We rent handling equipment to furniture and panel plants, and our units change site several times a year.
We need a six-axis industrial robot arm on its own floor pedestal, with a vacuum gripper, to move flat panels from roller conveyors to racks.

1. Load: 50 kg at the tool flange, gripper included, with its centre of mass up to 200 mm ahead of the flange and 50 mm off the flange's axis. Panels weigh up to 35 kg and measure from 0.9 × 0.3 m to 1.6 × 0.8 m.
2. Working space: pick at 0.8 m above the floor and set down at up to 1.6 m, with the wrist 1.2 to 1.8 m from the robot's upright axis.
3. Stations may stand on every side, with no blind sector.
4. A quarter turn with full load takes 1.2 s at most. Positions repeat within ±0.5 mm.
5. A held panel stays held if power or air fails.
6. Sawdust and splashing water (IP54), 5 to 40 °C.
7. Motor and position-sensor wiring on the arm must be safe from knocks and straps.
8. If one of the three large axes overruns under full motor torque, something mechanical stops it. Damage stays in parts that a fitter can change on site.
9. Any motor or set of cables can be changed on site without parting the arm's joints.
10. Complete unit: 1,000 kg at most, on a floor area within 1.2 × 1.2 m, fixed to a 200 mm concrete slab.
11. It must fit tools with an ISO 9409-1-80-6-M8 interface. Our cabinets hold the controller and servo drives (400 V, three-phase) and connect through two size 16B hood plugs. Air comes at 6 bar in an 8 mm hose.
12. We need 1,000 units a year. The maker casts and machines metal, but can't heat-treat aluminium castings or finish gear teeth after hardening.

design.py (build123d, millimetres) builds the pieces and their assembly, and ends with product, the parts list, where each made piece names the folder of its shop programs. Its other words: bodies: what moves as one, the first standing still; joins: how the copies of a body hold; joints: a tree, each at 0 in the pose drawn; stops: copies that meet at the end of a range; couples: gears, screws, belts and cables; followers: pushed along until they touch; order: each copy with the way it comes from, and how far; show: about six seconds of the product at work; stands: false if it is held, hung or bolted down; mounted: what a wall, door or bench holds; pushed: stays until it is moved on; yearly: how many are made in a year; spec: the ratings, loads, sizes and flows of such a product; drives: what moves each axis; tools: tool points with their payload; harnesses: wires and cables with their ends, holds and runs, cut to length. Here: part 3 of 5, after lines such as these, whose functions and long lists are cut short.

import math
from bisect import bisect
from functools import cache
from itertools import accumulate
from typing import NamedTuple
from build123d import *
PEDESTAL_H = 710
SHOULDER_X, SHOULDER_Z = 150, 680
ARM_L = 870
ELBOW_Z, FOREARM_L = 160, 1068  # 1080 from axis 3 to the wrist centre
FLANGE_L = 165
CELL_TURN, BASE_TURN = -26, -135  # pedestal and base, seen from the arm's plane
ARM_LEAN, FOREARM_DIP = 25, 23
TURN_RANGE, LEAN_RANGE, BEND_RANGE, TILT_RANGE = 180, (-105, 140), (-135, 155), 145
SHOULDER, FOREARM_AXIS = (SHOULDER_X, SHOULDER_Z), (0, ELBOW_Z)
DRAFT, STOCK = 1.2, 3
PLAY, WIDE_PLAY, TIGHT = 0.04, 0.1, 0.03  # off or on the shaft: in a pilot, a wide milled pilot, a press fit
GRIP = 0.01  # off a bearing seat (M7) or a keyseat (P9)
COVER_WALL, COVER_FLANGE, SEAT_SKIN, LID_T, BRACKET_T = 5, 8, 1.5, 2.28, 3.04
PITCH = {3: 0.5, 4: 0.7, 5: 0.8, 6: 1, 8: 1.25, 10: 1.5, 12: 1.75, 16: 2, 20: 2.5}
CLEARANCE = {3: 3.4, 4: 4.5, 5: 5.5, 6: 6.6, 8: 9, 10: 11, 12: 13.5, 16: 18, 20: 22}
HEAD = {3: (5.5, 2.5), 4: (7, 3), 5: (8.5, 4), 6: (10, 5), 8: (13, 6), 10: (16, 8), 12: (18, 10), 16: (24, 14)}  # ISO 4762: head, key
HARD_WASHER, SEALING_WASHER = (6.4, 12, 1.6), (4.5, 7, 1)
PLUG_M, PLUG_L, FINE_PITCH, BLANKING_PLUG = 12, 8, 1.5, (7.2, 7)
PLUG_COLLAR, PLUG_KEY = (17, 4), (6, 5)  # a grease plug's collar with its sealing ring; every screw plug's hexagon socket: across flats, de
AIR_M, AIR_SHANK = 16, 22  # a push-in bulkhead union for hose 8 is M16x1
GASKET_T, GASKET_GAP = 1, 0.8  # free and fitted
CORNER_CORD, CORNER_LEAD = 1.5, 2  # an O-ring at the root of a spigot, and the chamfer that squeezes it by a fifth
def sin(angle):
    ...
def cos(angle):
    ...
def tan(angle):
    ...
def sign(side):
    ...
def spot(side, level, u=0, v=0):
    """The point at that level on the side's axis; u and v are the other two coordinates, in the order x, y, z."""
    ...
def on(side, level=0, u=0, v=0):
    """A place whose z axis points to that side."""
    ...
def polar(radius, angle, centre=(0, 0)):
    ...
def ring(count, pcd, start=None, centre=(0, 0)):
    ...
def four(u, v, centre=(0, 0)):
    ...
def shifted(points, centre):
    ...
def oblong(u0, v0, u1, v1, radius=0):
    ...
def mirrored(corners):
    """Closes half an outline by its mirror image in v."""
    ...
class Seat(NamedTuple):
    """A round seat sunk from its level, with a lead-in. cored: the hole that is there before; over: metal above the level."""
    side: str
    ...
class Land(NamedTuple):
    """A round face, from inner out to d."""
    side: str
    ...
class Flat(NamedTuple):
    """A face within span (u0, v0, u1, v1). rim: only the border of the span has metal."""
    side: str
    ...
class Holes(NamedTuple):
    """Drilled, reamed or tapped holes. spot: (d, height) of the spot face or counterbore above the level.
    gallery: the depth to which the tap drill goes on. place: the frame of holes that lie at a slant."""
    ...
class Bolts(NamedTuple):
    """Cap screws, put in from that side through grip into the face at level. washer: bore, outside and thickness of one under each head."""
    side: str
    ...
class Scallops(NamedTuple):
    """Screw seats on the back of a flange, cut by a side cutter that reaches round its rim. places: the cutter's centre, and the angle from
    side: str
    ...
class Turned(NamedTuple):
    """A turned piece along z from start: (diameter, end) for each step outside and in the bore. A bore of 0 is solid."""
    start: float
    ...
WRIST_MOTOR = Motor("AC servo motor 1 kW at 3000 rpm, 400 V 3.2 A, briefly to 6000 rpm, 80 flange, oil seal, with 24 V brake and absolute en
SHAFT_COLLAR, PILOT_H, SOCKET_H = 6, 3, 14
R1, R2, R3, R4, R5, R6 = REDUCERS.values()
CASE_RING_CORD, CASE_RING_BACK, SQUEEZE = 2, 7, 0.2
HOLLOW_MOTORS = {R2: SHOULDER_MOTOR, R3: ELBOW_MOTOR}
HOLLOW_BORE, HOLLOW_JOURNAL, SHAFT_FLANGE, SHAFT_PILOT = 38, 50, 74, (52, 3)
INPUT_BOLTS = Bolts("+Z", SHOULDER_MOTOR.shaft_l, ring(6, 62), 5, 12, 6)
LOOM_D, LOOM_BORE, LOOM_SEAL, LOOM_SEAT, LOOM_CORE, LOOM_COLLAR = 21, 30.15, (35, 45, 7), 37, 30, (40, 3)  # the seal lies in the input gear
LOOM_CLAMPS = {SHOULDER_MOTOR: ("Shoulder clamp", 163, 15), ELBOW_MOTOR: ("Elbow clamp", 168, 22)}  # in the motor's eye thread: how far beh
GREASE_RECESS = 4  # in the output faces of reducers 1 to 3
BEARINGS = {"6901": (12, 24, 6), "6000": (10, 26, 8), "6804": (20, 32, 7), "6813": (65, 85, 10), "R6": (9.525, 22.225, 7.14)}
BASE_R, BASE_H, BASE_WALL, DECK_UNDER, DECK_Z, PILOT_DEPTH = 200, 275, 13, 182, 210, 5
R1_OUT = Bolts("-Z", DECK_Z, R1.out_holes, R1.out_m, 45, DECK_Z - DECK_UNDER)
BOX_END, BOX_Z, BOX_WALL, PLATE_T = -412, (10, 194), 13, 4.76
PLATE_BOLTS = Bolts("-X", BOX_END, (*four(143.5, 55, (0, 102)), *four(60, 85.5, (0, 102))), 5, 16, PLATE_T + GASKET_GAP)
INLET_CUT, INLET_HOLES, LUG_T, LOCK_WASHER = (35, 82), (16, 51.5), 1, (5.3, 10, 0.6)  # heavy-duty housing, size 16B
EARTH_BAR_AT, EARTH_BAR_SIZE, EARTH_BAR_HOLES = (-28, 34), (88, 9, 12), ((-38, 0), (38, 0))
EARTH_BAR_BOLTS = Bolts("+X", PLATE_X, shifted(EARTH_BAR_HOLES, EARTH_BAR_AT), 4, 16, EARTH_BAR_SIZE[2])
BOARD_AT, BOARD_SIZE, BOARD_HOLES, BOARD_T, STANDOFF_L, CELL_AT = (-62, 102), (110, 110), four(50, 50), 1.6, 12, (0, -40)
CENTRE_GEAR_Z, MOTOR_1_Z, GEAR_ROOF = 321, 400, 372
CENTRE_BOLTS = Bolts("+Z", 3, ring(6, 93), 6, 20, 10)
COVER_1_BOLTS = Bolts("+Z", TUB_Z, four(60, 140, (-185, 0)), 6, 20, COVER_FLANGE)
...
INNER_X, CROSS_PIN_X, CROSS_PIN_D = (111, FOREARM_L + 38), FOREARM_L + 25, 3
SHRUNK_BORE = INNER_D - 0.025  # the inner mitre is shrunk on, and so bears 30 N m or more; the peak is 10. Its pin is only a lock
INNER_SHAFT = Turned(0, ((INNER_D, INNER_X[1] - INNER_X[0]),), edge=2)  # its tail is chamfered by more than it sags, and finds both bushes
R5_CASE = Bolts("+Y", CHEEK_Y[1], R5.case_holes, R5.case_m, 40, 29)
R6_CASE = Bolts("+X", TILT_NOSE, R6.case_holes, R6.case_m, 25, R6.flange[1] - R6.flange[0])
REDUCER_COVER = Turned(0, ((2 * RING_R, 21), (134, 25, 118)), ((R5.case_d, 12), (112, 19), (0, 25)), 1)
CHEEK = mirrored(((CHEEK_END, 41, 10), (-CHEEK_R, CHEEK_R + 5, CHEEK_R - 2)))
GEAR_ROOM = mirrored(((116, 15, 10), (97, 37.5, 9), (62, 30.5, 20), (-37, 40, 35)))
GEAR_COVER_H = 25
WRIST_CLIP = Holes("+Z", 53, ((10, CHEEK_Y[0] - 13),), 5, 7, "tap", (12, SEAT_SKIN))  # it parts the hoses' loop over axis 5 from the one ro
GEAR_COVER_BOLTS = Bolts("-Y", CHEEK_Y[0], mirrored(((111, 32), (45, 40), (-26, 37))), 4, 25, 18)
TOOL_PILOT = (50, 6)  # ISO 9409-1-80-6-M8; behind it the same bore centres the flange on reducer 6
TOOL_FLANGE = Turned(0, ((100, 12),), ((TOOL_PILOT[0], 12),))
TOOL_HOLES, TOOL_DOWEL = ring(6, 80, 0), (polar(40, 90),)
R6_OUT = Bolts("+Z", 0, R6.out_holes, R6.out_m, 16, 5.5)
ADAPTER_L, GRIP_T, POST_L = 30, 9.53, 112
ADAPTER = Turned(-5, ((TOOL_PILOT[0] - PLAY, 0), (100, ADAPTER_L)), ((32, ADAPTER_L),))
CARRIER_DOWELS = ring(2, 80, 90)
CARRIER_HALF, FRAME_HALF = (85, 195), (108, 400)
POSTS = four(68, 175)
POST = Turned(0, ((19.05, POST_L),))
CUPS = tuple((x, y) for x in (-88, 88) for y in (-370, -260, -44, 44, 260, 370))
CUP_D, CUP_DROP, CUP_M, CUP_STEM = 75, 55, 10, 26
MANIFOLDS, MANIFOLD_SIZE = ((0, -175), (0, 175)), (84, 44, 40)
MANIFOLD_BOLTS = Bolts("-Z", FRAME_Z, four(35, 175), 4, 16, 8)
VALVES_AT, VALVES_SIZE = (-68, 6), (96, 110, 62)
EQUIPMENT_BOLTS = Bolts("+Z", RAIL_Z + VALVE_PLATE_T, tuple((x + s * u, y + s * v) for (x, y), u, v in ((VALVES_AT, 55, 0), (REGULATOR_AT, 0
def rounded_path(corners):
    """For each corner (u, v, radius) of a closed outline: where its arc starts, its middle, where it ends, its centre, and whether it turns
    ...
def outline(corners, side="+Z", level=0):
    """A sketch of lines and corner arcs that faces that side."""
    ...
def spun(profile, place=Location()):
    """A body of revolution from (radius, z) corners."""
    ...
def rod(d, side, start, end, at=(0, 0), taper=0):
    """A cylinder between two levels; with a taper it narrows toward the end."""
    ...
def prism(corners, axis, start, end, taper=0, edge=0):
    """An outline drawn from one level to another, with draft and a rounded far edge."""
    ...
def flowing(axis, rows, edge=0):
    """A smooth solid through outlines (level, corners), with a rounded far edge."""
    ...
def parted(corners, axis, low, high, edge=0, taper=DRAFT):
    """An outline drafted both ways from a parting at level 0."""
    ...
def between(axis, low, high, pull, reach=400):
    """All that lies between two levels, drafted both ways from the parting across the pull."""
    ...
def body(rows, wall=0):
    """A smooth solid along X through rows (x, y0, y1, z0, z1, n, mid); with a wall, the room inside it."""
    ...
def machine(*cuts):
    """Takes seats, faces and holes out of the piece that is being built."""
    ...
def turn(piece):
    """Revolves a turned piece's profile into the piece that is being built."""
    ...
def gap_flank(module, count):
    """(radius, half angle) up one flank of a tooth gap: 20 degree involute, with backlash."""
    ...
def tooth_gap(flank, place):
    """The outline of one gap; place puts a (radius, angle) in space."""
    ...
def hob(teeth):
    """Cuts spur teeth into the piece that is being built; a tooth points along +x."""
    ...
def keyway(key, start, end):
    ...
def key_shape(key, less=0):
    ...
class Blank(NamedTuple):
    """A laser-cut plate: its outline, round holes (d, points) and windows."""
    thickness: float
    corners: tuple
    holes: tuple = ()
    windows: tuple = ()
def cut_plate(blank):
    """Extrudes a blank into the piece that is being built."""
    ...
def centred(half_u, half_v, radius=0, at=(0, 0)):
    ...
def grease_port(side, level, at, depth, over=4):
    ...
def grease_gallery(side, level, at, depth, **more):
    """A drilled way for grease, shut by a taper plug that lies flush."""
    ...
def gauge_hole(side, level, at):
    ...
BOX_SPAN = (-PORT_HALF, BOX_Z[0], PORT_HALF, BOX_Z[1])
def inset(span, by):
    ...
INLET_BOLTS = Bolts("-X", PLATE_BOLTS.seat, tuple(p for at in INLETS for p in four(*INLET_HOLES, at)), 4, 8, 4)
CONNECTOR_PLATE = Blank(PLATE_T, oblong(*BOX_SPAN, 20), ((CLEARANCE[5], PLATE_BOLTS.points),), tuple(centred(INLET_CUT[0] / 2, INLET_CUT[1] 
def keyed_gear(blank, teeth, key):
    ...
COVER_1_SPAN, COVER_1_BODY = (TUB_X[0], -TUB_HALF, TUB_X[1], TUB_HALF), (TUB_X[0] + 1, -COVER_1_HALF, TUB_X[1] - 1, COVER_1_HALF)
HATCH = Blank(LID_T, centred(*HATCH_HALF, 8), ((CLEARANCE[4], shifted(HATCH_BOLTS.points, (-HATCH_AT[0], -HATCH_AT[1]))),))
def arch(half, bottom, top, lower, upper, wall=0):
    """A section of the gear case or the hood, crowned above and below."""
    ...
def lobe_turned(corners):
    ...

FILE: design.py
def lobed(long, short, half, flute, wall=0):
    """A section of the cover of motor 3; with a wall, that far inside it."""
    flutes = [(*polar(flute, angle), 12) for angle in (45, 135)]
    corners = mirrored(((long, half - 4, 18), flutes[0], (half, short, 18), (-half, short, 18), flutes[1], (-short, half, 18)))
    inside = []
    for (u, v, radius), (*_, centre, convex) in zip(corners, rounded_path(corners)):
        share = 1 - (wall if convex else -wall) / radius
        inside.append((centre[0] + (u - centre[0]) * share, centre[1] + (v - centre[1]) * share, radius * share))
    return lobe_turned(inside)


def cover_3_outline(long, r):
    """Round, and drawn out under the long lobe."""
    return lobe_turned(mirrored(((long, (r - long * cos(45)) / sin(45), 60), *((*polar(r / cos(22.5), angle), r - 4) for angle in (67.5, 112.5, 157.5)))))


@cache
def motor_3_dome(wall=0):
    y, *tip = COVER_3[-1]
    radius = y - COVER_3_END - wall
    with BuildPart() as dome:
        add(flowing("Y", [(level, lobed(*row, wall)) for level, *row in COVER_3]))
        add(flowing("Y", [(y - radius * sin(a) / sin(70), lobed(*tip, wall + radius * (1 - cos(a) + 0.2 * sin(a)))) for a in (0, 35, 70)]))
    return dome.part


def motor_3_cover_skin():
    with BuildPart() as skin:
        add(motor_3_dome())
        add(prism(cover_3_outline(*COVER_3_FLANGE), "Y", STOCK - ELBOW_HALF, COVER_3_BOLTS.seat - SEAT_SKIN, 3))
        add(prism(centred(21, 18, 6), "Y", COVER_3_END + 1, COVER_3_END - 2.5, 20))
    return skin.part


def motor_3_cover_room():
    return motor_3_dome(COVER_WALL)


MOTOR_3_COVER_CUTS = {
    "rim": Land("+Y", -ELBOW_HALF - GASKET_GAP, 250, 150, over=STOCK + 1),
    "screw seats": Scallops("-Y", COVER_3_BOLTS.seat, tuple((polar(116, a), a) for a in FLUTES)),
    "screw holes": COVER_3_BOLTS.through(),
}


def make_motor_3_cover():
    with BuildPart() as cover:
        add(motor_3_cover_skin())
        add(motor_3_cover_room(), mode=Mode.SUBTRACT)
        machine(*MOTOR_3_COVER_CUTS.values())
    return cover.part


@cache
def hood_dome(wall=0):
    return flowing("X", [(max(x, HOOD_END + wall), arch(*row, wall)) for x, *row in HOOD], HOOD_EDGE - wall)


@cache
def motor_hood_skin():
    rim, low = WALL_X + STOCK, ELBOW_R - 5.8
    with BuildPart() as skin:
        add(hood_dome())
        add(prism(arch(WALL_HALF, 20, *GEAR_CASE[0][3:]), "X", rim, HOOD_BOLTS.seat - SEAT_SKIN, 2))
        add(prism(oblong(PANEL_Y - 4, 152, -98, 272, 9), "X", rim, -62, DRAFT, 3))
        for y in (-70, 70):
            add(prism(oblong(y - 14, 280, y + 14, RAIL_Z + 5.5, 7), "X", rim, -102, DRAFT))
        add(prism(((rim + 1, 0), (rim + 1, low), (HOOD_END - 1, low + 4.5), (HOOD_END - 1, 0)), "Y", -150, 150), mode=Mode.SUBTRACT)
    return skin.part


def motor_hood_room():
    return hood_dome(4.5)


MOTOR_HOOD_CUTS = {
    "lower rim": Flat("-Z", ELBOW_R, (HOOD_END - 2, -WALL_HALF - 2, WALL_X + 5, WALL_HALF + 2), 6, True),
    "accessory seat": Flat("+Z", RAIL_Z, (-106, -88, WALL_X + 5, 88), 6, True),
    "accessory threads": VALVE_PLATE_BOLTS.tapped(),
    "front rim": Flat("+X", WALL_X, (-WALL_HALF - 2, ELBOW_R - 8, WALL_HALF + 2, RAIL_Z + 8), 6, True),
    "screw seats": Scallops("-X", HOOD_BOLTS.seat, tuple((polar(17.5, a, p), a) for p, a in HOOD_SCREWS)),
    "screw holes": HOOD_BOLTS.through(),
    "socket thread": Holes("-Y", PANEL_Y, (USER_SOCKET,), 12, 14, "tap", (22, 4), 1),
    "air thread": Holes("-X", HOOD_END, (USER_AIR,), AIR_M, 8, "tap", fine=1),
}


def make_motor_hood():
    with BuildPart() as hood:
        add(motor_hood_skin())
        add(motor_hood_room(), mode=Mode.SUBTRACT)
        machine(*MOTOR_HOOD_CUTS.values())
        add(prism(((HOOD_END - 1, ELBOW_R), (WALL_X, ELBOW_R, HOOD_ROUND), (WALL_X, RAIL_Z + 1), (HOOD_END - 1, RAIL_Z + 1)), "Y", -150, 150), mode=Mode.INTERSECT)
    return hood.part


VALVE_BLANK = Blank(VALVE_PLATE_T, oblong(*VALVE_PLATE, 10), ((CLEARANCE[8], VALVE_PLATE_BOLTS.points),), tuple(centred(7, 3, 3, (x, VALVE_PLATE[1] + 12)) for x in (-110, 20, 125)))
VALVE_PLATE_CUTS = {"equipment threads": Holes("+Z", VALVE_PLATE_T, EQUIPMENT_BOLTS.points, EQUIPMENT_BOLTS.m, 9, "tap")}


def make_valve_plate():
    with BuildPart() as plate:
        cut_plate(VALVE_BLANK)
        machine(*VALVE_PLATE_CUTS.values())
    return plate.part


def make_pinion_4():
    return keyed_gear(PINIONS[4], PINION_TEETH[4], WRIST_MOTOR.key)


def make_pinion_5():
    return keyed_gear(PINIONS[5], PINION_TEETH[5], WRIST_MOTOR.key)


def make_pinion_6():
    return keyed_gear(PINIONS[6], PINION_TEETH[6], WRIST_MOTOR.key)


def make_wheel_4():
    with BuildPart() as wheel:
        turn(WHEELS[4])
        machine(WHEEL_4_BOLTS.through())
        hob(WHEEL_TEETH[4])
    return wheel.part


def make_wheel_5():
    return keyed_gear(WHEELS[5], WHEEL_TEETH[5], REAR_KEY)


def make_wheel_6():
    with BuildPart() as wheel:
        turn(WHEELS[6])
        hob(WHEEL_TEETH[6])
    return wheel.part


# ================================================================ forearm
FOREARM_HUB_CUTS = {"reducer screw holes": R4_OUT.through(), "forearm threads": FOREARM_BOLTS._replace(side="+Z").tapped(), "dowel hole": HUB_DOWEL._replace(side="+Z"),
                    "axis 4 gauge hole": gauge_hole("-X", -FOREARM_FLANGES[0], (0, R4_X + 10))}


def make_forearm_hub():
    with BuildPart() as hub:
        turn(HUB)
        machine(*FOREARM_HUB_CUTS.values())
    return hub.part


@cache
def forearm_skin():
    (x0, x1), (r0, r1), (f0, f1) = FOREARM_X, FOREARM_R, FOREARM_FLANGES
    with BuildPart() as skin:
        add(spun(((0, x0 - 12), (f0, x0 - 12), (f0, x0 + 15, 3), (r0 + 1, x0 + 21, 6), (r0 - 3, x0 + 130, 400), (r1, x1 - 21, 6), (f1, x1 - 15, 3), (f1, x1 + 8), (0, x1 + 8)), on("+X")))
        add(between("X", x0 - SPIGOT_L - STOCK, x1 + STOCK, "Z"), mode=Mode.INTERSECT)
        for clip in FOREARM_CLIPS:
            add(rod(32, "Y", clip.level + 12, clip.level, clip.points[0], 35))
    return skin.part


@cache
def forearm_room():
    (x0, x1), (r0, r1) = FOREARM_X, (r - FOREARM_WALL for r in FOREARM_R)
    return spun(((0, x0 - 70), (r0, x0 - 70), (r0, x0 + 30), (r0 - 3, x0 + 130), (r1, x1 - 40), (r1 - 3, x1 - 20), (r1 - 3, x1 + 70), (0, x1 + 70)), on("+X")) & between("X", x0 - 65, x1 + 65, "Z")


FOREARM_CUTS = {
    "spigot end": Land("-X", FOREARM_X[0] - SPIGOT_L, 144, 80),
    "hub face and spigot": Land("-X", FOREARM_X[0], 144, SPIGOT_D[0] - WIDE_PLAY, over=SPIGOT_L),
    "wrist face": Land("+X", FOREARM_X[1], 112, 48),
    "wrist pilot": Seat("+X", FOREARM_X[1], SPIGOT_D[1], SPIGOT_L + 1, cored=54, lead=CORNER_LEAD),
    "hub screw face": Land("+X", FOREARM_BOLTS.seat, 144, 112, over=7),
    "wrist screw face": Land("-X", WRIST_BOLTS.seat, 112, 81, over=7),
    "hub screw holes": FOREARM_BOLTS.through(),
    "wrist screw holes": WRIST_BOLTS.through(),
    "hub dowel hole": HUB_DOWEL,
    "wrist dowel hole": WRIST_DOWEL,
}


def make_forearm():
    with BuildPart() as forearm:
        add(forearm_skin())
        add(forearm_room(), mode=Mode.SUBTRACT)
        machine(*FOREARM_CUTS.values(), *FOREARM_CLIPS)
    return forearm.part


TUBE_SOCKETS = tuple(Holes(side, level, ((0, 0),), SOCKET_D, SOCKET_L + 2, "ream") for side, level in (("-Z", 0), ("+Z", TUBE_X[1] - TUBE_X[0])))


def make_drive_tube():
    with BuildPart() as tube:
        with BuildSketch():
            Circle(TUBE_D / 2)
            Circle(TUBE_D / 2 - TUBE_WALL, mode=Mode.SUBTRACT)
        extrude(amount=TUBE_X[1] - TUBE_X[0])
        machine(*TUBE_SOCKETS)
    return tube.part


def stub(blank, key, groove):
    d, flank = groove
    with BuildPart() as end:
        turn(blank)
        add(spun(oblong(d / 2, flank - GROOVE_W, d, flank)), mode=Mode.SUBTRACT)
        add(key_shape(key, GRIP / 2), mode=Mode.SUBTRACT)
    return end.part


def make_front_stub():
    return stub(FRONT_STUB, FRONT_KEY, FRONT_GROOVE)


def make_rear_stub():
    return stub(REAR_STUB, REAR_KEY, REAR_GROOVE)


INNER_SHAFT_PIN = Holes("+X", INNER_D / 2, ((0, CROSS_PIN_X - INNER_X[0]),), CROSS_PIN_D, 11, "ream")


def make_inner_shaft():
    with BuildPart() as shaft:
        turn(INNER_SHAFT)
        machine(INNER_SHAFT_PIN)
    return shaft.part


# ================================================================ wrist
def wedge(off, blunt=0, length=260):
    """The room in the tilting body's frame that stays off the forearm's middle plane at both ends of axis 5. blunt: where its tip is rounded off."""
    half = 180 - TILT_RANGE
    apex = off / sin(half)
    tip = mirrored(((blunt, (blunt - apex) * tan(half), NECK_FILLET),)) if blunt else ((apex, 0),)
    return prism((*tip, (length, (apex - length) * tan(half)), (length, (length - apex) * tan(half))), "Y", -100, 100)


@cache
def wrist_housing_skin():
    with BuildPart() as housing:
        add(body(NECK))
        add(between("X", WRIST_ROOT - SPIGOT_L - STOCK, 100, "Z"), mode=Mode.INTERSECT)
        scoop = rod(R6.flange_d + 6, "X", 20, 250) & wedge(WAIST, WRIST_HUB_R - 0.5)
        with Locations(Rot(0, TILT_RANGE, 0), Rot(0, -TILT_RANGE, 0)):
            add(scoop, mode=Mode.SUBTRACT)
        add(rod(2 * WRIST_HUB_R, "Y", -60, 60) & between("Y", -WRIST_HALF - STOCK, WRIST_HALF + STOCK, "Z"))
    return housing.part


def wrist_housing_room():
    root = WRIST_ROOT
    profile = ((0, root - 70), (26, root - 70), (26, root + 20, 6), (46, root + 30, 6), (46, root + 52, 20), (10, -152), (10, -40), (26, -26), (26, 120), (0, 120))
    return spun(profile, on("+X")) & between("X", root - 65, 115, "Z")

WRIST_HOUSING_CUTS = {
    "reducer side": Land("+Y", WRIST_HALF, 2 * WRIST_HUB_R + 4),
    "gear room": Seat("+Y", WRIST_HALF, 62, WRIST_HALF + 30, lead=0),
    "reducer 5 pilot": Seat("+Y", WRIST_HALF, R5.out_d, WRIST_HALF - R5_Y, cored=62, lead=0.5),
    "reducer 5 threads": R5_OUT.tapped(),
    "cartridge side": Land("-Y", -WRIST_HALF, 2 * WRIST_HUB_R + 4),
    "side cartridge bore": Seat("-Y", -WRIST_HALF, CARTRIDGE_D, 16, lead=CORNER_LEAD),
    "side cartridge threads": SIDE_BOLTS.tapped(),
    "spigot end": Land("-X", WRIST_ROOT - SPIGOT_L, 114, 48),
    "forearm face and spigot": Land("-X", WRIST_ROOT, 114, SPIGOT_D[1] - PLAY, over=SPIGOT_L),
    "shaft passage": Holes("-X", -159, ((0, 0),), NECK_BORE, 124),
    "forearm threads": WRIST_BOLTS._replace(level=WRIST_ROOT).tapped(),
    "front face": Seat("+X", WRIST_HUB_R, 76, WRIST_HUB_R - FRONT_X, cored=52, lead=0),
    "front cartridge bore": Seat("+X", FRONT_X, FRONT_D, FRONT_X + 31, cored=20, lead=CORNER_LEAD),
    "gear hub room": Seat("+X", -31, 36, 10, cored=NECK_BORE, lead=0),
    "shaft bearing seat": Seat("+X", -41, SLIDING_SEAT, FRONT_SHOULDER - 41, cored=NECK_BORE),
    "shaft seal seat": Seat("+X", -FRONT_SHOULDER, FRONT_SEAL[1], FRONT_SEAL[2] + 1, cored=NECK_BORE, lead=0.5),
    "front cartridge threads": FRONT_BOLTS.tapped(),
    "dowel hole": WRIST_DOWEL._replace(side="-X", level=WRIST_ROOT),
    "grease inlet": grease_gallery("+Z", WRIST_HUB_R, (0, 0), 28),
    "grease outlet": grease_gallery("-Z", -WRIST_HUB_R, (0, 0), 28),
    "axis 5 gauge hole": gauge_hole("+Z", WRIST_HUB_R, (0, 10 - WRIST_HALF)),
}


def make_wrist_housing():
    with BuildPart() as housing:
        add(wrist_housing_skin())
        add(wrist_housing_room(), mode=Mode.SUBTRACT)
        machine(*WRIST_HOUSING_CUTS.values())
    return housing.part


@cache
def tilting_body_casting():
    front, near, far = TILT_NOSE + STOCK, CHEEK_Y[0] - STOCK, CHEEK_Y[1] + STOCK
    with BuildPart() as yoke:
        add(rod(R6.flange_d, "X", 20, front + 5) & wedge(WAIST + 3.5))
        add(rod(2 * WRIST_HUB_R + 6, "Y", -100, 100) + prism(((0, -40), (WRIST_HUB_R + 4, -40), (WRIST_HUB_R + 3.1, 0), (WRIST_HUB_R + 4, 40), (0, 40)), "Y", -100, 100), mode=Mode.SUBTRACT)
        near_cheek = prism(mirrored(((front + 5, 41), CHEEK[1])), "Y", -100, 0)
        add(near_cheek & between("Y", near, -CHEEK_GAP, "Z"))
        far_cheek = prism(mirrored(((front + 5, 24), (27, RING_R, RING_R), (-RING_R, RING_R, RING_R - 0.5))), "Y", 0, 100)
        add(far_cheek & parted(((-100, CHEEK_GAP), (front + 10, CHEEK_GAP), (front + 10, 67), (RING_R + 4, far, 10), (-100, far)), "Z", -90, 90))
        add(between("X", -200, front, "Z"), mode=Mode.INTERSECT)
    return yoke.part


TILTING_BODY_CUTS = {
    "gear cover face": Flat("-Y", CHEEK_Y[0], (-CHEEK_R - 2, -CHEEK_R - 6, TILT_NOSE + 5, CHEEK_R + 6)),
    "cartridge passage": Seat("-Y", CHEEK_Y[0], CHEEK_SEAL[0] + 4, 26, lead=0),
    "cheek seal seat": Seat("-Y", CHEEK_Y[0], CHEEK_SEAL[1], CHEEK_SEAL[2] + 1, cored=CHEEK_SEAL[0], lead=0.5),
    "cartridge flange seat": Seat("-Y", CHEEK_Y[0], NOSE_FLANGE + 1, NOSE_BOLTS.grip, (NOSE_SHAFT_X, 0), lead=0.5),
    "nose cartridge bore": Seat("-Y", NOSE_BOLTS.level, NOSE_D, 66, (NOSE_SHAFT_X, 0), lead=0.5),
    "nose cartridge threads": NOSE_BOLTS.tapped(),
    "idler pin hole": Holes("-Y", CHEEK_Y[0], ((IDLER_X, 0),), 10, 10.5, "ream"),
    "gear cover threads": GEAR_COVER_BOLTS.tapped(),
    "reducer 5 face": Flat("+Y", CHEEK_Y[1], (-RING_R - 2, -RING_R - 2, RING_R + 24, RING_R + 2)),
    "reducer 5 bore": Seat("+Y", CHEEK_Y[1], R5.case_d, CHEEK_Y[1] - CHEEK_GAP + 1),
    "support bearing seat": Seat("+Y", -CHEEK_GAP, BEARINGS["6813"][1] - GRIP, BEARINGS["6813"][2], cored=CHEEK_SEAL[0] + 4, lead=0),
    "reducer 5 threads": R5_CASE.tapped(),
    "nose face": Flat("+X", TILT_NOSE, (CHEEK_Y[0] - 2, -71, 73, 71)),
    "mitre room": Seat("+X", TILT_NOSE, 42, TILT_NOSE - NOSE_SHAFT_X - 2, lead=0),
    "reducer 6 tail room": Seat("+X", TILT_NOSE, R6.tail[0] + 1, R6_PILOT + R6.tail[1], cored=42, lead=0),
    "reducer 6 pilot": Seat("+X", TILT_NOSE, R6.case_d, R6_PILOT, cored=R6.tail[0]),
    "reducer 6 threads": R6_CASE.tapped(),
    **{f"grease {name}": grease_gallery("+Y", CHEEK_Y[1] - 8, (NOSE_SHAFT_X + 10, z), 62, spot=(16, 8)) for name, z in (("inlet", 13), ("outlet", -13))},
    "axis 5 gauge hole": gauge_hole("+Z", 53.5, (0, CHEEK_Y[0] + 9)),
    "axis 6 gauge hole": gauge_hole("+Z", 45.5, (NOSE_SHAFT_X + 10, CHEEK_Y[0] + 9)),
}


def make_tilting_body():
    with BuildPart() as yoke:
        add(tilting_body_casting())
        machine(*TILTING_BODY_CUTS.values())
    return yoke.part


@cache
def gear_cover_skin():
    rim, top, ((x, _),) = CHEEK_Y[0] + STOCK, CHEEK_Y[0] - GEAR_COVER_H, WRIST_CLIP.points
    with BuildPart() as skin:
        add(prism(CHEEK, "Y", rim, top, 3, 7))
        add(prism(oblong(x - 10, 36, x + 10, WRIST_CLIP.level + SEAT_SKIN + 0.3, 3), "Y", rim, top + 2, DRAFT, 2))
    return skin.part


def gear_cover_room():
    return prism(GEAR_ROOM, "Y", CHEEK_Y[0] + STOCK, CHEEK_Y[0] - GEAR_COVER_H + COVER_WALL, 2, 3)


GEAR_COVER_CUTS = {
    "rim": Flat("+Y", CHEEK_Y[0] - GASKET_GAP, (-CHEEK_R - 2, -CHEEK_R - 4, CHEEK_END + 2, CHEEK_R + 4), STOCK + 1),
    "hose clip thread": WRIST_CLIP,
    "screw holes": GEAR_COVER_BOLTS.through(GEAR_COVER_H - GEAR_COVER_BOLTS.grip),
    **{f"grease {name}": grease_port("-Y", CHEEK_Y[0] - GEAR_COVER_H + 0.5, (x, 0), 8, 0.5) for name, x in (("inlet", 0), ("outlet", NOSE_SHAFT_X))},
}


def make_gear_cover():
    with BuildPart() as cover:
        add(gear_cover_skin())
        add(gear_cover_room(), mode=Mode.SUBTRACT)
        machine(*GEAR_COVER_CUTS.values())
    return cover.part


REDUCER_COVER_CUTS = {"screw holes": Bolts("+Z", 0, R5.case_holes, R5.case_m, R5_CASE.length, R5_CASE.grip - R5.flange[1] + R5.flange[0]).through(6), "grease port": grease_port("+Z", REDUCER_COVER.end, (0, 0), 10, 0)}
SIDE_CARTRIDGE_CUTS = {"screw holes": SIDE_BOLTS._replace(side="+Z", level=WRIST_HALF).through(6)}
FRONT_CARTRIDGE_CUTS = {"screw holes": FRONT_BOLTS._replace(side="+Z").through()}
NOSE_CARTRIDGE_HOLES = NOSE_BOLTS._replace(side="+Z", level=-NOSE_BOLTS.level, points=NOSE_HOLES).through()
PINION_SHAFT_THREAD = Holes("-Z", PINION_SHAFT.start, ((0, 0),), 4, 10, "tap")
IDLER_PIN_THREAD = Holes("+Z", IDLER_PIN.end, ((0, 0),), 4, 10, "tap")
TOOL_FLANGE_CUTS = {
    "screw holes": R6_OUT.through(TOOL_FLANGE.end - R6_OUT.grip),
    "tool threads": Holes("+Z", TOOL_FLANGE.end, TOOL_HOLES, 8, 17, "tap"),
    "dowel hole": Holes("+Z", TOOL_FLANGE.end, TOOL_DOWEL, 8, TOOL_FLANGE.end + 1, "ream"),  # through: ISO 9409-1 asks for 8 deep at least
    "axis 6 gauge hole": gauge_hole("-Y", -TOOL_FLANGE.outside[0][0] / 2, (0, TOOL_FLANGE.end / 2)),
}


def make_reducer_cover():
    with BuildPart() as cover:
        turn(REDUCER_COVER)
        machine(*REDUCER_COVER_CUTS.values())
    return cover.part


def make_side_cartridge():
    with BuildPart() as cartridge:
        turn(SIDE_CARTRIDGE)
        machine(*SIDE_CARTRIDGE_CUTS.values())
    return cartridge.part


def make_front_cartridge():
    with BuildPart() as cartridge:
        turn(FRONT_CARTRIDGE)
        machine(*FRONT_CARTRIDGE_CUTS.values())
    return cartridge.part


def make_nose_cartridge():
    with BuildPart() as cartridge:
        turn(NOSE_CARTRIDGE)
        machine(NOSE_CARTRIDGE_HOLES)
    return cartridge.part


def pinion_shaft(blank, teeth):
    with BuildPart() as shaft:
        turn(blank)
        machine(PINION_SHAFT_THREAD)
        add(key_shape(MITRE_KEY, GRIP / 2), mode=Mode.SUBTRACT)
        hob(teeth)
    return shaft.part


def make_pinion_shaft():
    return pinion_shaft(PINION_SHAFT, SIDE_TEETH)


def make_nose_pinion():
    return pinion_shaft(NOSE_PINION, NOSE_TEETH)


def make_spacer():
    with BuildPart() as spacer:
        turn(SPACER)
    return spacer.part


def make_idler():
    with BuildPart() as idler:
        turn(IDLER)
        hob(IDLER_TEETH)
    return idler.part


def make_idler_pin():
    with BuildPart() as pin:
        turn(IDLER_PIN)
        machine(IDLER_PIN_THREAD)
    return pin.part


def make_tool_flange():
    with BuildPart() as flange:
        turn(TOOL_FLANGE)
        machine(*TOOL_FLANGE_CUTS.values())
    return flange.part


# ================================================================ gaskets
def gasket_blank(corners, window, bolts, centre=(0, 0)):
    return Blank(GASKET_T, corners, ((CLEARANCE[bolts.m], shifted(bolts.points, (-centre[0], -centre[1]))),), (window,))


def round_gasket(outer, inner, bolts, centre):
    return Blank(GASKET_T, centred(outer, outer, outer), ((CLEARANCE[bolts.m], shifted(bolts.points, (-centre[0], -centre[1]))), (2 * inner, ((0, 0),))))


GASKETS = {
    "Plate": gasket_blank(CONNECTOR_PLATE.corners, oblong(*inset(BOX_SPAN, BOX_WALL), 12), PLATE_BOLTS),
    "Motor 1 cover": gasket_blank(oblong(*COVER_1_SPAN, 36), oblong(*inset(COVER_1_BODY, COVER_WALL + 1), 31), COVER_1_BOLTS),
    "Motor 2 cover": round_gasket(140, BARREL_MOUTH / 2, COVER_2_BOLTS, SHOULDER),
    "Motor 3 cover": gasket_blank(cover_3_outline(*COVER_3_FLANGE), lobed(*COVER_3[0][1:4], 94, COVER_WALL + 3), COVER_3_BOLTS),
    **{name: round_gasket(r - 3, pocket + 2, bolts, (0, z)) for name, (z, r, pocket, _), bolts in zip(("Shoulder cap", "Elbow cap"), HUBS, CAP_BOLTS)},
    "Hatch": gasket_blank(HATCH.corners, centred(HATCH_HALF[0] - 17, HATCH_HALF[1] - 17, 14), HATCH_BOLTS, HATCH_AT),
    "Gear cover": gasket_blank(CHEEK, GEAR_ROOM, GEAR_COVER_BOLTS),
}


def cut_gasket(name):
    with BuildPart() as sheet:
        cut_plate(GASKETS[name])
    return sheet.part


def make_plate_gasket():
    return cut_gasket("Plate")


def make_motor_1_cover_gasket():
    return cut_gasket("Motor 1 cover")


def make_motor_2_cover_gasket():
    return cut_gasket("Motor 2 cover")


def make_motor_3_cover_gasket():
    return cut_gasket("Motor 3 cover")


def make_shoulder_cap_gasket():
    return cut_gasket("Shoulder cap")


def make_elbow_cap_gasket():
    return cut_gasket("Elbow cap")


def make_hatch_gasket():
    return cut_gasket("Hatch")


def make_gear_cover_gasket():
    return cut_gasket("Gear cover")


# ================================================================ vacuum frame
TOOL_ADAPTER_CUTS = {"screw holes": Holes("-Z", 0, TOOL_HOLES, CLEARANCE[8], ADAPTER_L + 0.5), "dowel hole": Holes("-Z", 0, TOOL_DOWEL, 8, 10, "ream"),
                     "carrier dowel holes": Holes("+Z", ADAPTER_L, CARRIER_DOWELS, 8, 8, "ream")}
CARRIER_DOWEL_HOLES = Holes("+Z", GRIP_T, CARRIER_DOWELS[:1], 8, GRIP_T + 2, "ream")
CARRIER_SLOT = centred(4.1, 5, 4.1, CARRIER_DOWELS[1])  # the second dowel only clocks the plate
CARRIER_PLATE = Blank(GRIP_T, centred(*CARRIER_HALF, 24), ((CLEARANCE[8], (*TOOL_HOLES, *POSTS)), (32, ((0, 0),))), (CARRIER_SLOT,))
CUP_FRAME = Blank(GRIP_T, centred(*FRAME_HALF, 35), ((CLEARANCE[8], POSTS), (CUP_M + 0.5, CUPS)), (centred(66, 145, 16), oblong(-66, 205, 66, 350, 16), oblong(-66, -350, 66, -205, 16)))
CUP_FRAME_CUTS = {"manifold threads": Holes("-Z", 0, MANIFOLD_BOLTS.points, MANIFOLD_BOLTS.m, 12, "tap")}
POST_THREADS = (Holes("-Z", 0, ((0, 0),), 8, 18, "tap"), Holes("+Z", POST_L, ((0, 0),), 8, 18, "tap"))


def make_tool_adapter():
    with BuildPart() as adapter:
        turn(ADAPTER)
        machine(*TOOL_ADAPTER_CUTS.values())
    return adapter.part


def make_carrier_plate():
    with BuildPart() as plate:
        cut_plate(CARRIER_PLATE)
        machine(CARRIER_DOWEL_HOLES)
    return plate.part


def make_post():
    with BuildPart() as post:
        turn(POST)
        machine(*POST_THREADS)
    return post.part


def make_cup_frame():
    with BuildPart() as frame:
        cut_plate(CUP_FRAME)
        machine(*CUP_FRAME_CUTS.values())
    return frame.part


# ================================================================ bought parts
def lathed(*profile):
    return spun(profile)


def hexagon(flats):
    return ring(6, flats / cos(30))


@cache
def make_screw(m, length):
    head, key = HEAD[m]
    with BuildPart() as screw:
        add(lathed((0, -length), (m / 2 - 0.5, -length), (m / 2, 0.5 - length), (m / 2, 0), (head / 2, 0), (head / 2, 0.9 * m), (head / 2 - 0.1 * m, m), (0, m)))
        add(prism(hexagon(key), "Z", 0.45 * m, m), mode=Mode.SUBTRACT)
    return screw.part


def make_ring(bore, outside, height):
    with BuildPart() as washer:
        with BuildSketch():
            Circle(outside / 2)
            Circle(bore / 2, mode=Mode.SUBTRACT)
        extrude(amount=height)
    return washer.part


def make_pin(d, length):
    with BuildPart() as pin:
        turn(Turned(0, ((d, length),), edge=0.1 * d))
    return pin.part


def make_diamond_pin(d, length):
    """Its head is relieved along y, toward the round locator, so it only clocks."""
    with BuildPart() as pin:
        add(make_pin(d, length))
        with PolarLocations(0, 2):
            add(prism(((-d, -0.12 * d), (0, 0.36 * d), (d, -0.12 * d), (d, d), (-d, d)), "Z", length - d, length), mode=Mode.SUBTRACT)
    return pin.part


def make_hex_part(flats, height, below=(0, 0), above=(0, 0), bore=0):
    """A nut, gland, plug or fitting: a hexagon on z = 0, with a shank (d, length) below and a neck above."""
    with BuildPart() as part:
        add(prism(hexagon(flats), "Z", 0, height))
        if below[0]:
            add(rod(below[0], "Z", -below[1], 0))
        if above[0]:
            add(lathed((0, height), (above[0] / 2, height), (above[0] / 2, height + above[1], 0.15 * above[0]), (0, height + above[1])))
        if bore:
            add(rod(bore, "Z", -below[1], height + above[1]), mode=Mode.SUBTRACT)
    return part.part


def make_standoff():
    with BuildPart() as standoff:
        add(make_hex_part(5.5, STANDOFF_L, (3, 4)))
        add(rod(3, "Z", STANDOFF_L - 7, STANDOFF_L), mode=Mode.SUBTRACT)
    return standoff.part


def make_key(key):
    with BuildPart() as part:
        add(key_shape(key))
    return part.part


def make_circlip(groove):
    r = groove[0] / 2
    with BuildPart() as clip:
        with BuildSketch():
            with Locations((0.7, 0)):
                Circle(r + 1.8)
            Circle(r, mode=Mode.SUBTRACT)
            with Locations((-r, 0)):
                Rectangle(r, 4, mode=Mode.SUBTRACT)
        extrude(amount=CIRCLIP_T)
    return clip.part


def make_o_ring(bore, cord):
    with BuildPart() as seal:
        Torus((bore + cord) / 2, cord / 2)
    return seal.part


def face_groove(bore, cord):
    """The groove of an O-ring in the face z = 0."""
    r = (bore + cord) / 2
    return spun(oblong(r - 0.68 * cord, -cord * (1 - SQUEEZE), r + 0.68 * cord, 0))


def make_lip_seal(shaft, outside, width):
    r0, r1, t = shaft / 2, outside / 2, 0.2 * width
    with BuildPart() as seal:
        add(lathed((r0 + 0.6, 0), (r1, 0), (r1, -width), (r1 - t, -width), (r1 - t, -t), (r0 + 1.8 * t, -t), (r0 + 1.5 * t, -0.9 * width), (r0 + 0.5, -0.9 * width), (r0 - 0.2, -0.7 * width), (r0 + 0.6, -0.4 * width)))
    return seal.part


def make_bearing_ring(size, inner):
    bore, outside, width = BEARINGS[size]
    race, shoulder = (bore + share * (outside - bore) for share in (0.32, 0.7))
    if inner:
        return make_ring(bore - GRIP / 2, race, width)  # the bore in the middle of its ISO 492 tolerance
    with BuildPart() as outer:
        add(make_ring(shoulder, outside, width))
        with Locations((0, 0, 0.3)):
            add(make_ring(race + 0.1, shoulder, width - 0.6))  # balls and seals stand back from the faces
    return outer.part


def races(r):
    """The sections of a reducer's two main bearings."""
    deep = (r.case_d - r.out_d) / 4
    return [oblong(r.out_d / 2 - deep / 2, z - 0.14 * r.length, r.out_d / 2 + deep, z) for z in (-r.case_from - r.seal[1] - 2, -0.8 * r.length)]


def spigot(d):
    return d - (WIDE_PLAY if d > 125 else PLAY)


def make_reducer_case(r):
    with BuildPart() as case:
        turn(Turned(-r.length + 4 * (r is R5), ((spigot(r.case_d), -r.flange[1]), (r.flange_d, -r.flange[0]), (spigot(r.case_d), -r.case_from)), ((r.out_d + 0.1, -r.case_from - r.seal[1]), (r.seal[0], -r.case_from))))
        if r.tail[1]:
            turn(Turned(-r.length - r.tail[1], ((r.tail[0], -r.length), (r.seal[0], 1.5 - r.length)), ((r.input_d + 0.1, 1.5 - r.length),)))
        for (u0, v0, _), _, (u1, v1, _), _ in races(r):
            add(spun(oblong(u0, v0 - 0.05, u1 + 0.05, v1 + 0.05)), mode=Mode.SUBTRACT)
        z = -r.flange[1] - CASE_RING_BACK
        add(spun(oblong(r.case_d / 2 - CASE_RING_CORD * (1 - SQUEEZE), z - 1.35, r.case_d, z + 1.35)), mode=Mode.SUBTRACT)
        with Locations(*r.case_holes):
            add(rod(CLEARANCE[r.case_m], "Z", -r.flange[1], -r.flange[0]), mode=Mode.SUBTRACT)
    return case.part


def input_gear(r, flange):
    """Screwed to the hollow shaft of the motor whose flange lies at that depth. The teeth on its stem are not drawn"""
    face, end = flange + INPUT_BOLTS.level, -GREASE_RECESS - 10
    start = face - SHAFT_PILOT[1] + 0.5
    return Turned(start, ((spigot(SHAFT_PILOT[0]), face), (SHAFT_FLANGE, face + INPUT_BOLTS.grip), (r.input_d, end)), ((LOOM_SEAL[1], start + LOOM_SEAL[2]), (HOLLOW_BORE, end)))


def reducer_input(r):
    """The input of each reducer: a gear that the motor carries, or a shaft that runs in the reducer's own bearings."""
    d = r.input_d
    return {
        R1: Turned(DECK_Z - CENTRE_GEAR_Z - 3, ((d - PLAY, -80), (d + 16, -62), (d - PLAY, -55)), ((r.hollow, -55),)),
        R2: input_gear(R2, MOTOR_2_Y - R2_Y),
        R3: input_gear(R3, MOTOR_3_Y - R3_Y),
        R4: Turned(WHEEL_4_BOLTS.level - R4_X, ((d - PLAY, -50), (d + 20, -34), (d - PLAY, -10)), ((r.hollow, -10),)),
        R5: Turned(-58, ((d, -54), (d + 10, -44), (d, -SHIM_T), (TILT_KEY.d, 19.5))),
        R6: Turned(NOSE_SHAFT_X + PINION_SHAFT.start - R6_X, ((MITRE_KEY.d, NOSE_SHAFT_X + SHIMMED - R6_X), (d, -27), (d + 24, -18), (d, -12))),
    }[r]


OUT_BOLTS = {R1: R1_OUT, R2: R2_OUT, R3: R3_OUT, R4: R4_OUT, R6: R6_OUT}
INPUT_THREADS = {R1: (CENTRE_BOLTS.points, 6, 14), R4: (WHEEL_4_BOLTS.points, 5, 11), R5: (((0, 0),), 5, 13), R6: (((0, 0),), 4, 12)}


def output_threads(r):
    return Holes("+Z", 0, r.out_holes, r.out_m, OUT_BOLTS[r].tapped().depth + 1)


def input_threads(r):
    shaft = reducer_input(r)
    return Holes(*(("+Z", shaft.end) if r is R5 else ("-Z", shaft.start)), *INPUT_THREADS[r])


def make_reducer_output(r):
    shaft = reducer_input(r)
    with BuildPart() as carrier:
        turn(Turned(-r.length + 1.6 * bool(r.tail[1]), ((spigot(r.out_d), 0),), ((r.hollow, 0),)))
        if r is R6:
            turn(Turned(-1, ((spigot(TOOL_PILOT[0]), TOOL_FLANGE.end - TOOL_PILOT[1]),)))
        for race in races(r):
            add(spun(race))
        z0, gap = shaft.start, 0.05
        for d, z1 in () if r in HOLLOW_MOTORS else shaft.outside:
            add(rod(max(d, r.input_d * (r in (R5, R6))) + 2 * gap, "Z", z0 - gap, z1 + gap), mode=Mode.SUBTRACT)
            z0 = z1
        if r in (R1, R2, R3):
            add(rod(r.face_ring[0] - 10, "Z", -GREASE_RECESS, 0), mode=Mode.SUBTRACT)
        add(face_groove(*r.face_ring), mode=Mode.SUBTRACT)
        machine(R5_OUT._replace(side="-Z", level=0).through(9) if r is R5 else output_threads(r))
    return carrier.part


def make_reducer_input(r):
    with BuildPart() as shaft:
        blank = reducer_input(r)
        turn(blank)
        if r in INPUT_THREADS:
            machine(input_threads(r))
        else:
            machine(INPUT_BOLTS._replace(level=blank.outside[0][1]).through())
        if r in (R5, R6):
            add(key_shape(TILT_KEY if r is R5 else MITRE_KEY._replace(z=NOSE_SHAFT_X + MITRE_KEY.z - R6_X), GRIP / 2), mode=Mode.SUBTRACT)
    return shaft.part


def rotor_blank(m):
    """Encoder disc, brake disc, magnet core and shaft."""
    stator, brake, encoder = m.lengths
    middle = ((m.journal, -stator - 10), (0.62 * m.square, -stator - 6), (m.journal, 16 - stator), (m.core_d, -26))
    if m.key:
        return Turned(-brake - 12, ((0.35 * m.square, -brake - 10), (10, -brake), *middle, (m.journal, SHAFT_COLLAR), (m.key.d - 0.01, m.shaft_l)))
    return Turned(-brake - 8, ((m.journal + 24, -brake - 6), *middle, (m.journal, PILOT_H + 1), (SHAFT_FLANGE, m.shaft_l)), ((HOLLOW_BORE, m.shaft_l - SHAFT_PILOT[1]), (SHAFT_PILOT[0], m.shaft_l)))


def eye_of(m):
    return Holes("-Y", -m.square / 2, ((0, -LOOM_CLAMPS[m][1]),), 6, 13)


def motor_ring(m):
    return (round(m.pilot) + 3, 2)


def make_motor_stator(m):
    stator, brake, _ = m.lengths
    half, notch = m.square / 2, m.holes[0][0] - HEAD[m.m][0] / 2 - 2
    with BuildPart() as case:
        add(prism(centred(half, half), "Z", -brake, 0) & rod(m.corner_d, "Z", -brake, 0))
        with PolarLocations(0, 4):
            add(prism(oblong(notch, notch, m.square, m.square, m.m), "Z", -brake, -m.flange_t), mode=Mode.SUBTRACT)
            add(rod(CLEARANCE[m.m], "Z", -m.flange_t, 0, m.holes[0]), mode=Mode.SUBTRACT)
        turn(Turned(-1, ((m.pilot - PLAY, PILOT_H),)))
        add(prism(oblong(half - 3, -19, half + SOCKET_H, 19, 2), "Z", -brake, 20 - brake))
        add(face_groove(*motor_ring(m)), mode=Mode.SUBTRACT)
        add(rod(m.journal + 0.1, "Z", -brake, PILOT_H), mode=Mode.SUBTRACT)
        add(rod(m.core_d + 1, "Z", 15.9 - stator, -25.9), mode=Mode.SUBTRACT)
        add(rod(0.7 * m.square, "Z", -brake, -stator - 5.8), mode=Mode.SUBTRACT)
        if m in LOOM_CLAMPS:
            machine(eye_of(m))
    return case.part


def make_motor_brake(m):
    with BuildPart() as brake:
        turn(Turned(-m.lengths[1], ((0.7 * m.square, -m.lengths[0] - 10.2),), ((m.journal + 2, -m.lengths[0] - 10.2),)))
    return brake.part


def make_motor_encoder(m):
    with BuildPart() as encoder:
        d = min(0.8 * m.square, 116)
        mouth, room = (0, 0.4 * m.square) if m.key else (LOOM_BORE, m.journal + 30)  # the plastic mouth keeps the harness off the tube's edge
        turn(Turned(-m.lengths[2], ((d, -m.lengths[1] - 4), (0.8 * m.square + 1, -m.lengths[1])), ((mouth, -m.lengths[1] - 14), (room, -m.lengths[1])), 1.5))
    return encoder.part


def rotor_thread(m):
    return Holes("+Z", m.shaft_l, ((0, 0),), m.end_m, 2.6 * m.end_m) if m.key else Holes("+Z", m.shaft_l, INPUT_BOLTS.points, INPUT_BOLTS.m, m.shaft_l - PILOT_H - 1)


def make_motor_rotor(m):
    with BuildPart() as rotor:
        turn(rotor_blank(m))
        if m.key:
            add(key_shape(m.key, GRIP / 2), mode=Mode.SUBTRACT)
        machine(rotor_thread(m))
    return rotor.part


@cache
def mitre_blank(count):
    """A straight mitre gear with its apex at the origin and its back toward +z; a tooth points along +x."""
    front, back, hub = MITRE_SPAN[count]
    cone = WRIST_MODULE * count / 2 / sin(45)
    toe = 1 - MITRE_FACE[count] / cone
    edge = lambda high, f=1: (f * (cone + high) * sin(45), f * (cone - high) * cos(45))
    rim = -2.2 * WRIST_MODULE

    def gap(f):
        def place(r, angle):
            x, z = edge(r * cos(angle) - cone + (r * sin(angle)) ** 2 / 2 / cone, f)
            return Vector(x, f * r * sin(angle), z)
        return tooth_gap([(r, a * 1.06) for r, a in gap_flank(WRIST_MODULE, count / cos(45))], place)

    with BuildPart() as gear:
        add(lathed((0, front), (edge(rim, toe)[0] - 0.5, front), edge(rim, toe), edge(WRIST_MODULE, toe), edge(WRIST_MODULE), edge(rim), (hub / 2, edge(rim)[1]), (hub / 2, back - 1), (0.39 * hub, back - 1), (0.39 * hub, back), (0, back)))
        cutter = Solid.make_loft([gap(toe - 0.08), gap(1.03)], ruled=True)
        with PolarLocations(0, count, 180 / count):
            add(cutter, mode=Mode.SUBTRACT)
    return gear.part


def make_mitre(count, key=None):
    with BuildPart() as gear:
        add(mitre_blank(count))
        add(rod(key.d + 0.01 if key else SHRUNK_BORE, "Z", 0, 50), mode=Mode.SUBTRACT)
        if key:
            keyway(key, 0, 50)
        else:
            add(rod(CROSS_PIN_D, "X", -15, 15, (0, CROSS_PIN_X - FOREARM_L)), mode=Mode.SUBTRACT)
    return gear.part


def make_core_plug():
    with BuildPart() as plug:
        turn(Turned(-11, ((CORE_HOLE_D + 0.6, 0), (CORE_PLUG_D, 6)), edge=1.5))
    return plug.part


def make_taper_plug():
    with BuildPart() as plug:
        turn(Turned(-PLUG_L, ((PLUG_M, 0),)))
        add(prism(hexagon(PLUG_KEY[0]), "Z", -PLUG_KEY[1], 0), mode=Mode.SUBTRACT)
    return plug.part


def make_grease_plug():
    with BuildPart() as plug:
        turn(Turned(-PLUG_L, ((PLUG_M, 0), PLUG_COLLAR)))
        add(prism(hexagon(PLUG_KEY[0]), "Z", PLUG_COLLAR[1] - PLUG_KEY[1], PLUG_COLLAR[1]), mode=Mode.SUBTRACT)
    return plug.part


def make_shaft_bush():
    with BuildPart() as bush:
        turn(Turned(0, ((BUSH[1], BUSH[2]),), ((BUSH[0], BUSH[2]),), 0.4))
    return bush.part


def make_locking_bush():
    """Drawn tight; its nut, cones and slits are one solid"""
    with BuildPart() as bush:
        turn(LOCKING_BUSH)
        add(prism(hexagon(15.9), "Z", LOCKING_BUSH.end - 3.2, LOCKING_BUSH.end))
        add(rod(INNER_D - 2 * GRIP, "Z", LOCKING_BUSH.start, LOCKING_BUSH.end), mode=Mode.SUBTRACT)
    return bush.part


def make_wave_spring():
    bore, outside, thick, fitted = WAVE_SPRING
    rise = (fitted - thick) / 2 + 0.1
    with BuildPart() as spring:
        for start in range(0, 360, 60):
            loft([Rot(0, 0, a) * outline(centred((outside - bore) / 4, thick / 2, at=((outside + bore) / 4, fitted / 2 + rise * cos(3 * a))), "-Y") for a in range(start, start + 61, 10)])
    return spring.part


def make_earth_bar():
    length, width, height = EARTH_BAR_SIZE
    with BuildPart() as bar:
        cut_plate(Blank(height, centred(length / 2, width / 2), ((CLEARANCE[EARTH_BAR_BOLTS.m], EARTH_BAR_HOLES),)))
    return bar.part

def make_holder(bore, height=HOLDER_H):
    with BuildPart() as holder:
        add(rod(bore + 8, "X", -9, 9, (0, height)))
        add(lathed((0, -11), (3, -11), (3, 0), (7, 0), (7, 6), (0, 6)))
        add(rod(bore, "X", -9, 9, (0, height)), mode=Mode.SUBTRACT)
    return holder.part


INLET_H, HOOD_H = 26, 58


def make_inlet():
    with BuildPart() as inlet:
        cut_plate(Blank(INLET_BOLTS.grip, centred(22, 56.5, 5), ((CLEARANCE[4], four(*INLET_HOLES)),)))
        add(prism(centred(21.5, 46.5, 5), "Z", 0, INLET_H))
        add(prism(centred(17, 40.5, 3), "Z", -8, 0))
        add(prism(centred(17, 41, 3), "Z", INLET_H - 12, INLET_H), mode=Mode.SUBTRACT)
    return inlet.part


def make_inlet_plug():
    with BuildPart() as plug:
        add(prism(centred(21.5, 46.5, 8), "Z", 0, HOOD_H, 2, 5))
        add(prism(centred(17 + GRIP, 41 + GRIP, 3), "Z", -12, 0))
        add(make_hex_part(30, 8, above=(28, 16)).moved(on("+Y", 44, 0, HOOD_H / 2)))
    return plug.part


def make_hose_clip():
    with BuildPart() as clip:
        add(rod(CLIP_BORE + 6, "X", -6, 6, (0, CLIP_H)))
        add(lathed((0, -6), (2.5, -6), (2.5, 0), (5, 0), (5, 3), (0, 3)))
        add(rod(CLIP_BORE, "X", -6, 6, (0, CLIP_H)), mode=Mode.SUBTRACT)
    return clip.part


def make_valve_block():
    length, width, height = VALVES_SIZE
    with BuildPart() as block:
        cut_plate(Blank(EQUIPMENT_BOLTS.grip, centred(63, width / 2, 4), ((CLEARANCE[5], ((-55, 0), (55, 0))),)))
        add(prism(centred(length / 2, width / 2, 2), "Z", 0, 28))
        with GridLocations(23, 0, 4, 1):
            add(prism(centred(10.5, width / 2 - 3, 3), "Z", 28, height, edge=2))
    return block.part


def make_regulator():
    with BuildPart() as regulator:
        cut_plate(Blank(EQUIPMENT_BOLTS.grip, centred(22, 40, 4), ((CLEARANCE[5], ((0, -32), (0, 32))),)))
        add(prism(centred(22, 22, 5), "Z", 0, 58, edge=3))
        add(lathed((0, 58), (18, 58), (16, 92, 4), (0, 92)))
        add(rod(40, "X", 20, 38, (0, 36)))
    return regulator.part


def make_switch_block():
    with BuildPart() as block:
        cut_plate(Blank(EQUIPMENT_BOLTS.grip, centred(22, 66, 4), ((CLEARANCE[5], ((0, -58), (0, 58))),)))
        add(prism(centred(22, 50, 3), "Z", 0, 34))
        with GridLocations(0, 33, 1, 3):
            add(prism(centred(15, 14, 3), "Z", 34, 72, edge=2))
            add(rod(13, "Z", 72, 92))
    return block.part


def make_vacuum_manifold():
    length, width, height = MANIFOLD_SIZE
    with BuildPart() as manifold:
        cut_plate(Blank(MANIFOLD_BOLTS.grip, centred(length / 2, width / 2, 4), ((CLEARANCE[4], ((-35, 0), (35, 0))),)))
        add(prism(centred(28, width / 2, 3), "Z", 0, height, edge=2))
        add(lathed((0, height), (11, height), (11, height + 40, 3), (0, height + 40)))
    return manifold.part


def make_suction_cup():
    r = CUP_D / 2
    with BuildPart() as cup:
        add(lathed((4.85, 24), (14, 24), (r - 5, 33), (r - 13, 41), (r, CUP_DROP - 2), (r, CUP_DROP), (r - 3, CUP_DROP), (r - 17, 41), (r - 9, 33), (12, 30), (4.85, 30)))
    return cup.part


def make_cup_stem():
    with BuildPart() as stem:
        add(make_hex_part(17, 24, (CUP_M, CUP_STEM - 6), (10, 6), 4))
        add(lathed((2, 30), (7.5, 30), (7.5, 30.5), (4.5, 34), (2, 34)))  # the barb that carries the cup's load
    return stem.part


def make_cup_fitting():
    with BuildPart() as fitting:
        add(make_hex_part(17, 12.5, above=(14, 13.5)))
        add(rod(12, "X", 0, 18, (0, 19)))
        add(rod(CUP_M, "Z", 0, 13) + rod(4, "Z", 0, 21) + rod(4, "X", 0, 18, (0, 19)), mode=Mode.SUBTRACT)
    return fitting.part


PEDESTAL = Rot(0, 0, CELL_TURN)
TURRET = Pos(0, 0, PEDESTAL_H)
BASE = TURRET * Rot(0, 0, BASE_TURN)
LOWER_ARM = TURRET * Pos(SHOULDER_X, 0, SHOULDER_Z) * Rot(0, ARM_LEAN, 0)
ELBOW = LOWER_ARM * Pos(0, 0, ARM_L) * Rot(0, FOREARM_DIP - ARM_LEAN, 0)
FOREARM = ELBOW * Pos(0, 0, ELBOW_Z)
WRIST = FOREARM * Pos(FOREARM_L, 0, 0)
TILT = WRIST * Rot(0, 90 - FOREARM_DIP, 0)
TOOL = TILT * on("+X", FLANGE_L) * Rot(0, 0, 90 - CELL_TURN)


# ================================================================ pieces
CREAM, BLUE, STEEL, BLACK = "#ebe8d8 paint", "#4a4a92 paint", "steel", "blackened steel"
IRON, CAST_ALU, ALU, MILD, SHEET, GEAR_STEEL, SHAFT_STEEL, WELD_STEEL = "ductile iron", "aluminium A356", "aluminium 6061-T6", "mild steel S235", "steel DC01", "case-hardening steel 16MnCr5", "steel C45", "structural steel S355"
PIN_STEEL, ACETAL = "alloy steel 42CrMo4", "acetal (POM)"
# Contractors heat-treat the forearm and the elbow housing to T6, and hone the spur gears' flanks after hardening
MADE = {
    (MILD, BLUE): ("Floor plate", "Pedestal side", "Top plate", "Seat plate"),
    (IRON, CREAM): ("Base", "Turret", "Lower arm", "Wrist housing", "Tilting body"),
    (CAST_ALU, CREAM): ("Connector box", "Motor 1 cover", "Motor 2 cover", "Motor 3 cover", "Elbow housing", "Motor hood", "Forearm", "Gear cover"),
    (SHEET, CREAM): ("Connector plate", "Shoulder cap", "Elbow cap", "Arm hatch"),
    (SHEET, "zinc steel"): ("Base bracket", "Turret bracket"),
    (ALU, CREAM): ("Forearm hub", "Reducer cover"),
    (ALU, "aluminium"): ("Valve plate", "Tool adapter", "Carrier plate", "Post", "Cup frame"),
    (GEAR_STEEL, STEEL): ("Centre gear", "Pinion 1", "Pinion 4", "Pinion 5", "Pinion 6", "Wheel 4", "Wheel 5", "Wheel 6", "Pinion shaft", "Idler", "Nose pinion", "Rear stub"),
    (SHAFT_STEEL, STEEL): ("Inner shaft", "Front stub", "Side cartridge", "Nose cartridge", "Spacer", "Idler pin", "Shoulder tube", "Elbow tube"),
    (SHAFT_STEEL, BLACK): ("Front cartridge", "Tool flange"),
    (PIN_STEEL, STEEL): ("Stop pin", "Stop stud"),
    (WELD_STEEL, STEEL): ("Cable sleeve", "Drive tube"),
    (WELD_STEEL, BLACK): ("Stop rocker", "Elbow stop pin"),
    (ACETAL, "white plastic"): ("Sleeve liner", "Glide plate"),
    ("rubber NBR", "black rubber"): tuple(f"{name} gasket" for name in GASKETS),
    ("FR4", "green plastic"): ("Encoder board",),
}
PIECES = {name: {"folder": name.lower().replace(" ", "_"), "material": material, "finish": finish} for (material, finish), names in MADE.items() for name in names}
PLACES, BODIES, JOINS, GROUPS = {}, {"base": []}, [], []


def xyz(vector):
    return [round(c, 4) for c in vector]


def at(frame, *point):
    return xyz((frame * Pos(*point)).position)


def along(frame, *direction):
    return xyz(((frame * Pos(*(direction or (0, 0, 1)))).position - frame.position).normalized())


def tapped(*holes):
    return [{"male": False, "d": h.d, "pitch": h.pitch, "from": xyz(spot(h.side, h.level, *p)), "to": xyz(spot(h.side, h.level - sign(h.side) * h.depth, *p))} for h in holes for p in h.points]


def shank(d, length, pitch=None):
    return [{"male": True, "d": d, "pitch": pitch or PITCH[d], "from": [0, 0, 0], "to": [0, 0, -length]}]


def nut_thread(d, height, pitch=0):
    return tapped(Holes("-Z", 0, ((0, 0),), d, height, fine=pitch))


def buy(name, what, finish=None, material=None, grams=None, **more):
    PIECES[name] = {"bought": what, **{k: v for k, v in (("finish", finish), ("material", material), ("grams", grams)) if v}, **more}
    return name


def copy(name, link, place):
    PLACES.setdefault(name, []).append(place)
    BODIES.setdefault(link, []).append(f"{name}-{len(PLACES[name])}")
    return BODIES[link][-1]


def last(name):
    return f"{name}-{len(PLACES[name])}"


def step(copies, direction, travel=60):
    return {"put": list(copies), "from": direction, "travel": travel}


def put(name, link, *places, back=False, travel=60, held=None):
    """Copies of one piece, each brought in along its own z axis. held: the copy and the join that hold it."""
    steps = {}
    for place in places:
        steps.setdefault(tuple(along(place, 0, 0, -1 if back else 1)), []).append(copy(name, link, place))
        if held:
            JOINS.append([last(name), *held])
    return [step(copies, list(direction), travel) for direction, copies in steps.items()]


def bench(name, steps, direction, travel=200):
    """Steps that are done aside; what they build is then brought in as one."""
    GROUPS.append({"group": name, "steps": [{"put": steps[0]["put"]}, *steps[1:]]})
    return [step(["@" + name], direction, travel)]


def sideways(steps, centre):
    """The same steps for copies that first come in from the side, toward the axis through centre."""
    out = []
    for s in steps:
        axis = Vector(s["from"])
        for name in s["put"]:
            piece, k = name.rsplit("-", 1)
            off = PLACES[piece][int(k) - 1].position - centre.position
            out.append({"put": [name], "path": [xyz(axis * s["travel"]), xyz((off - axis * off.dot(axis)).normalized() * 250)]})
    return out


def screws(link, frame, bolts):
    """Class 12.9. All but the covers' screws are set in medium thread locker, which no join names"""
    size = f"M{bolts.m}x{bolts.length}"
    return put(buy(f"Screw {size}", f"ISO4762 {size}", "zinc steel"), link, *(frame * on(bolts.side, bolts.seat, *p) * Pos(0, 0, bolts.washer[2]) for p in bolts.points), travel=bolts.length + 5)


def washers_and_screws(link, frame, bolts):
    name, what = {HARD_WASHER: ("Hard washer M6", "hardened washer ISO 7089 300 HV"), SEALING_WASHER: ("Sealing washer M4", "bonded sealing washer")}[bolts.washer]
    washer = buy(name, "{}, {} x {} x {}".format(what, *bolts.washer), "zinc steel", "steel")
    return [*put(washer, link, *(frame * on(bolts.side, bolts.seat, *p) for p in bolts.points), travel=15), *screws(link, frame, bolts)]


END_WASHERS = {4: (4.3, 15, 2), 5: (5.3, 20, 2.5), 6: (6.4, 24, 3), 12: (13, 44, 4)}
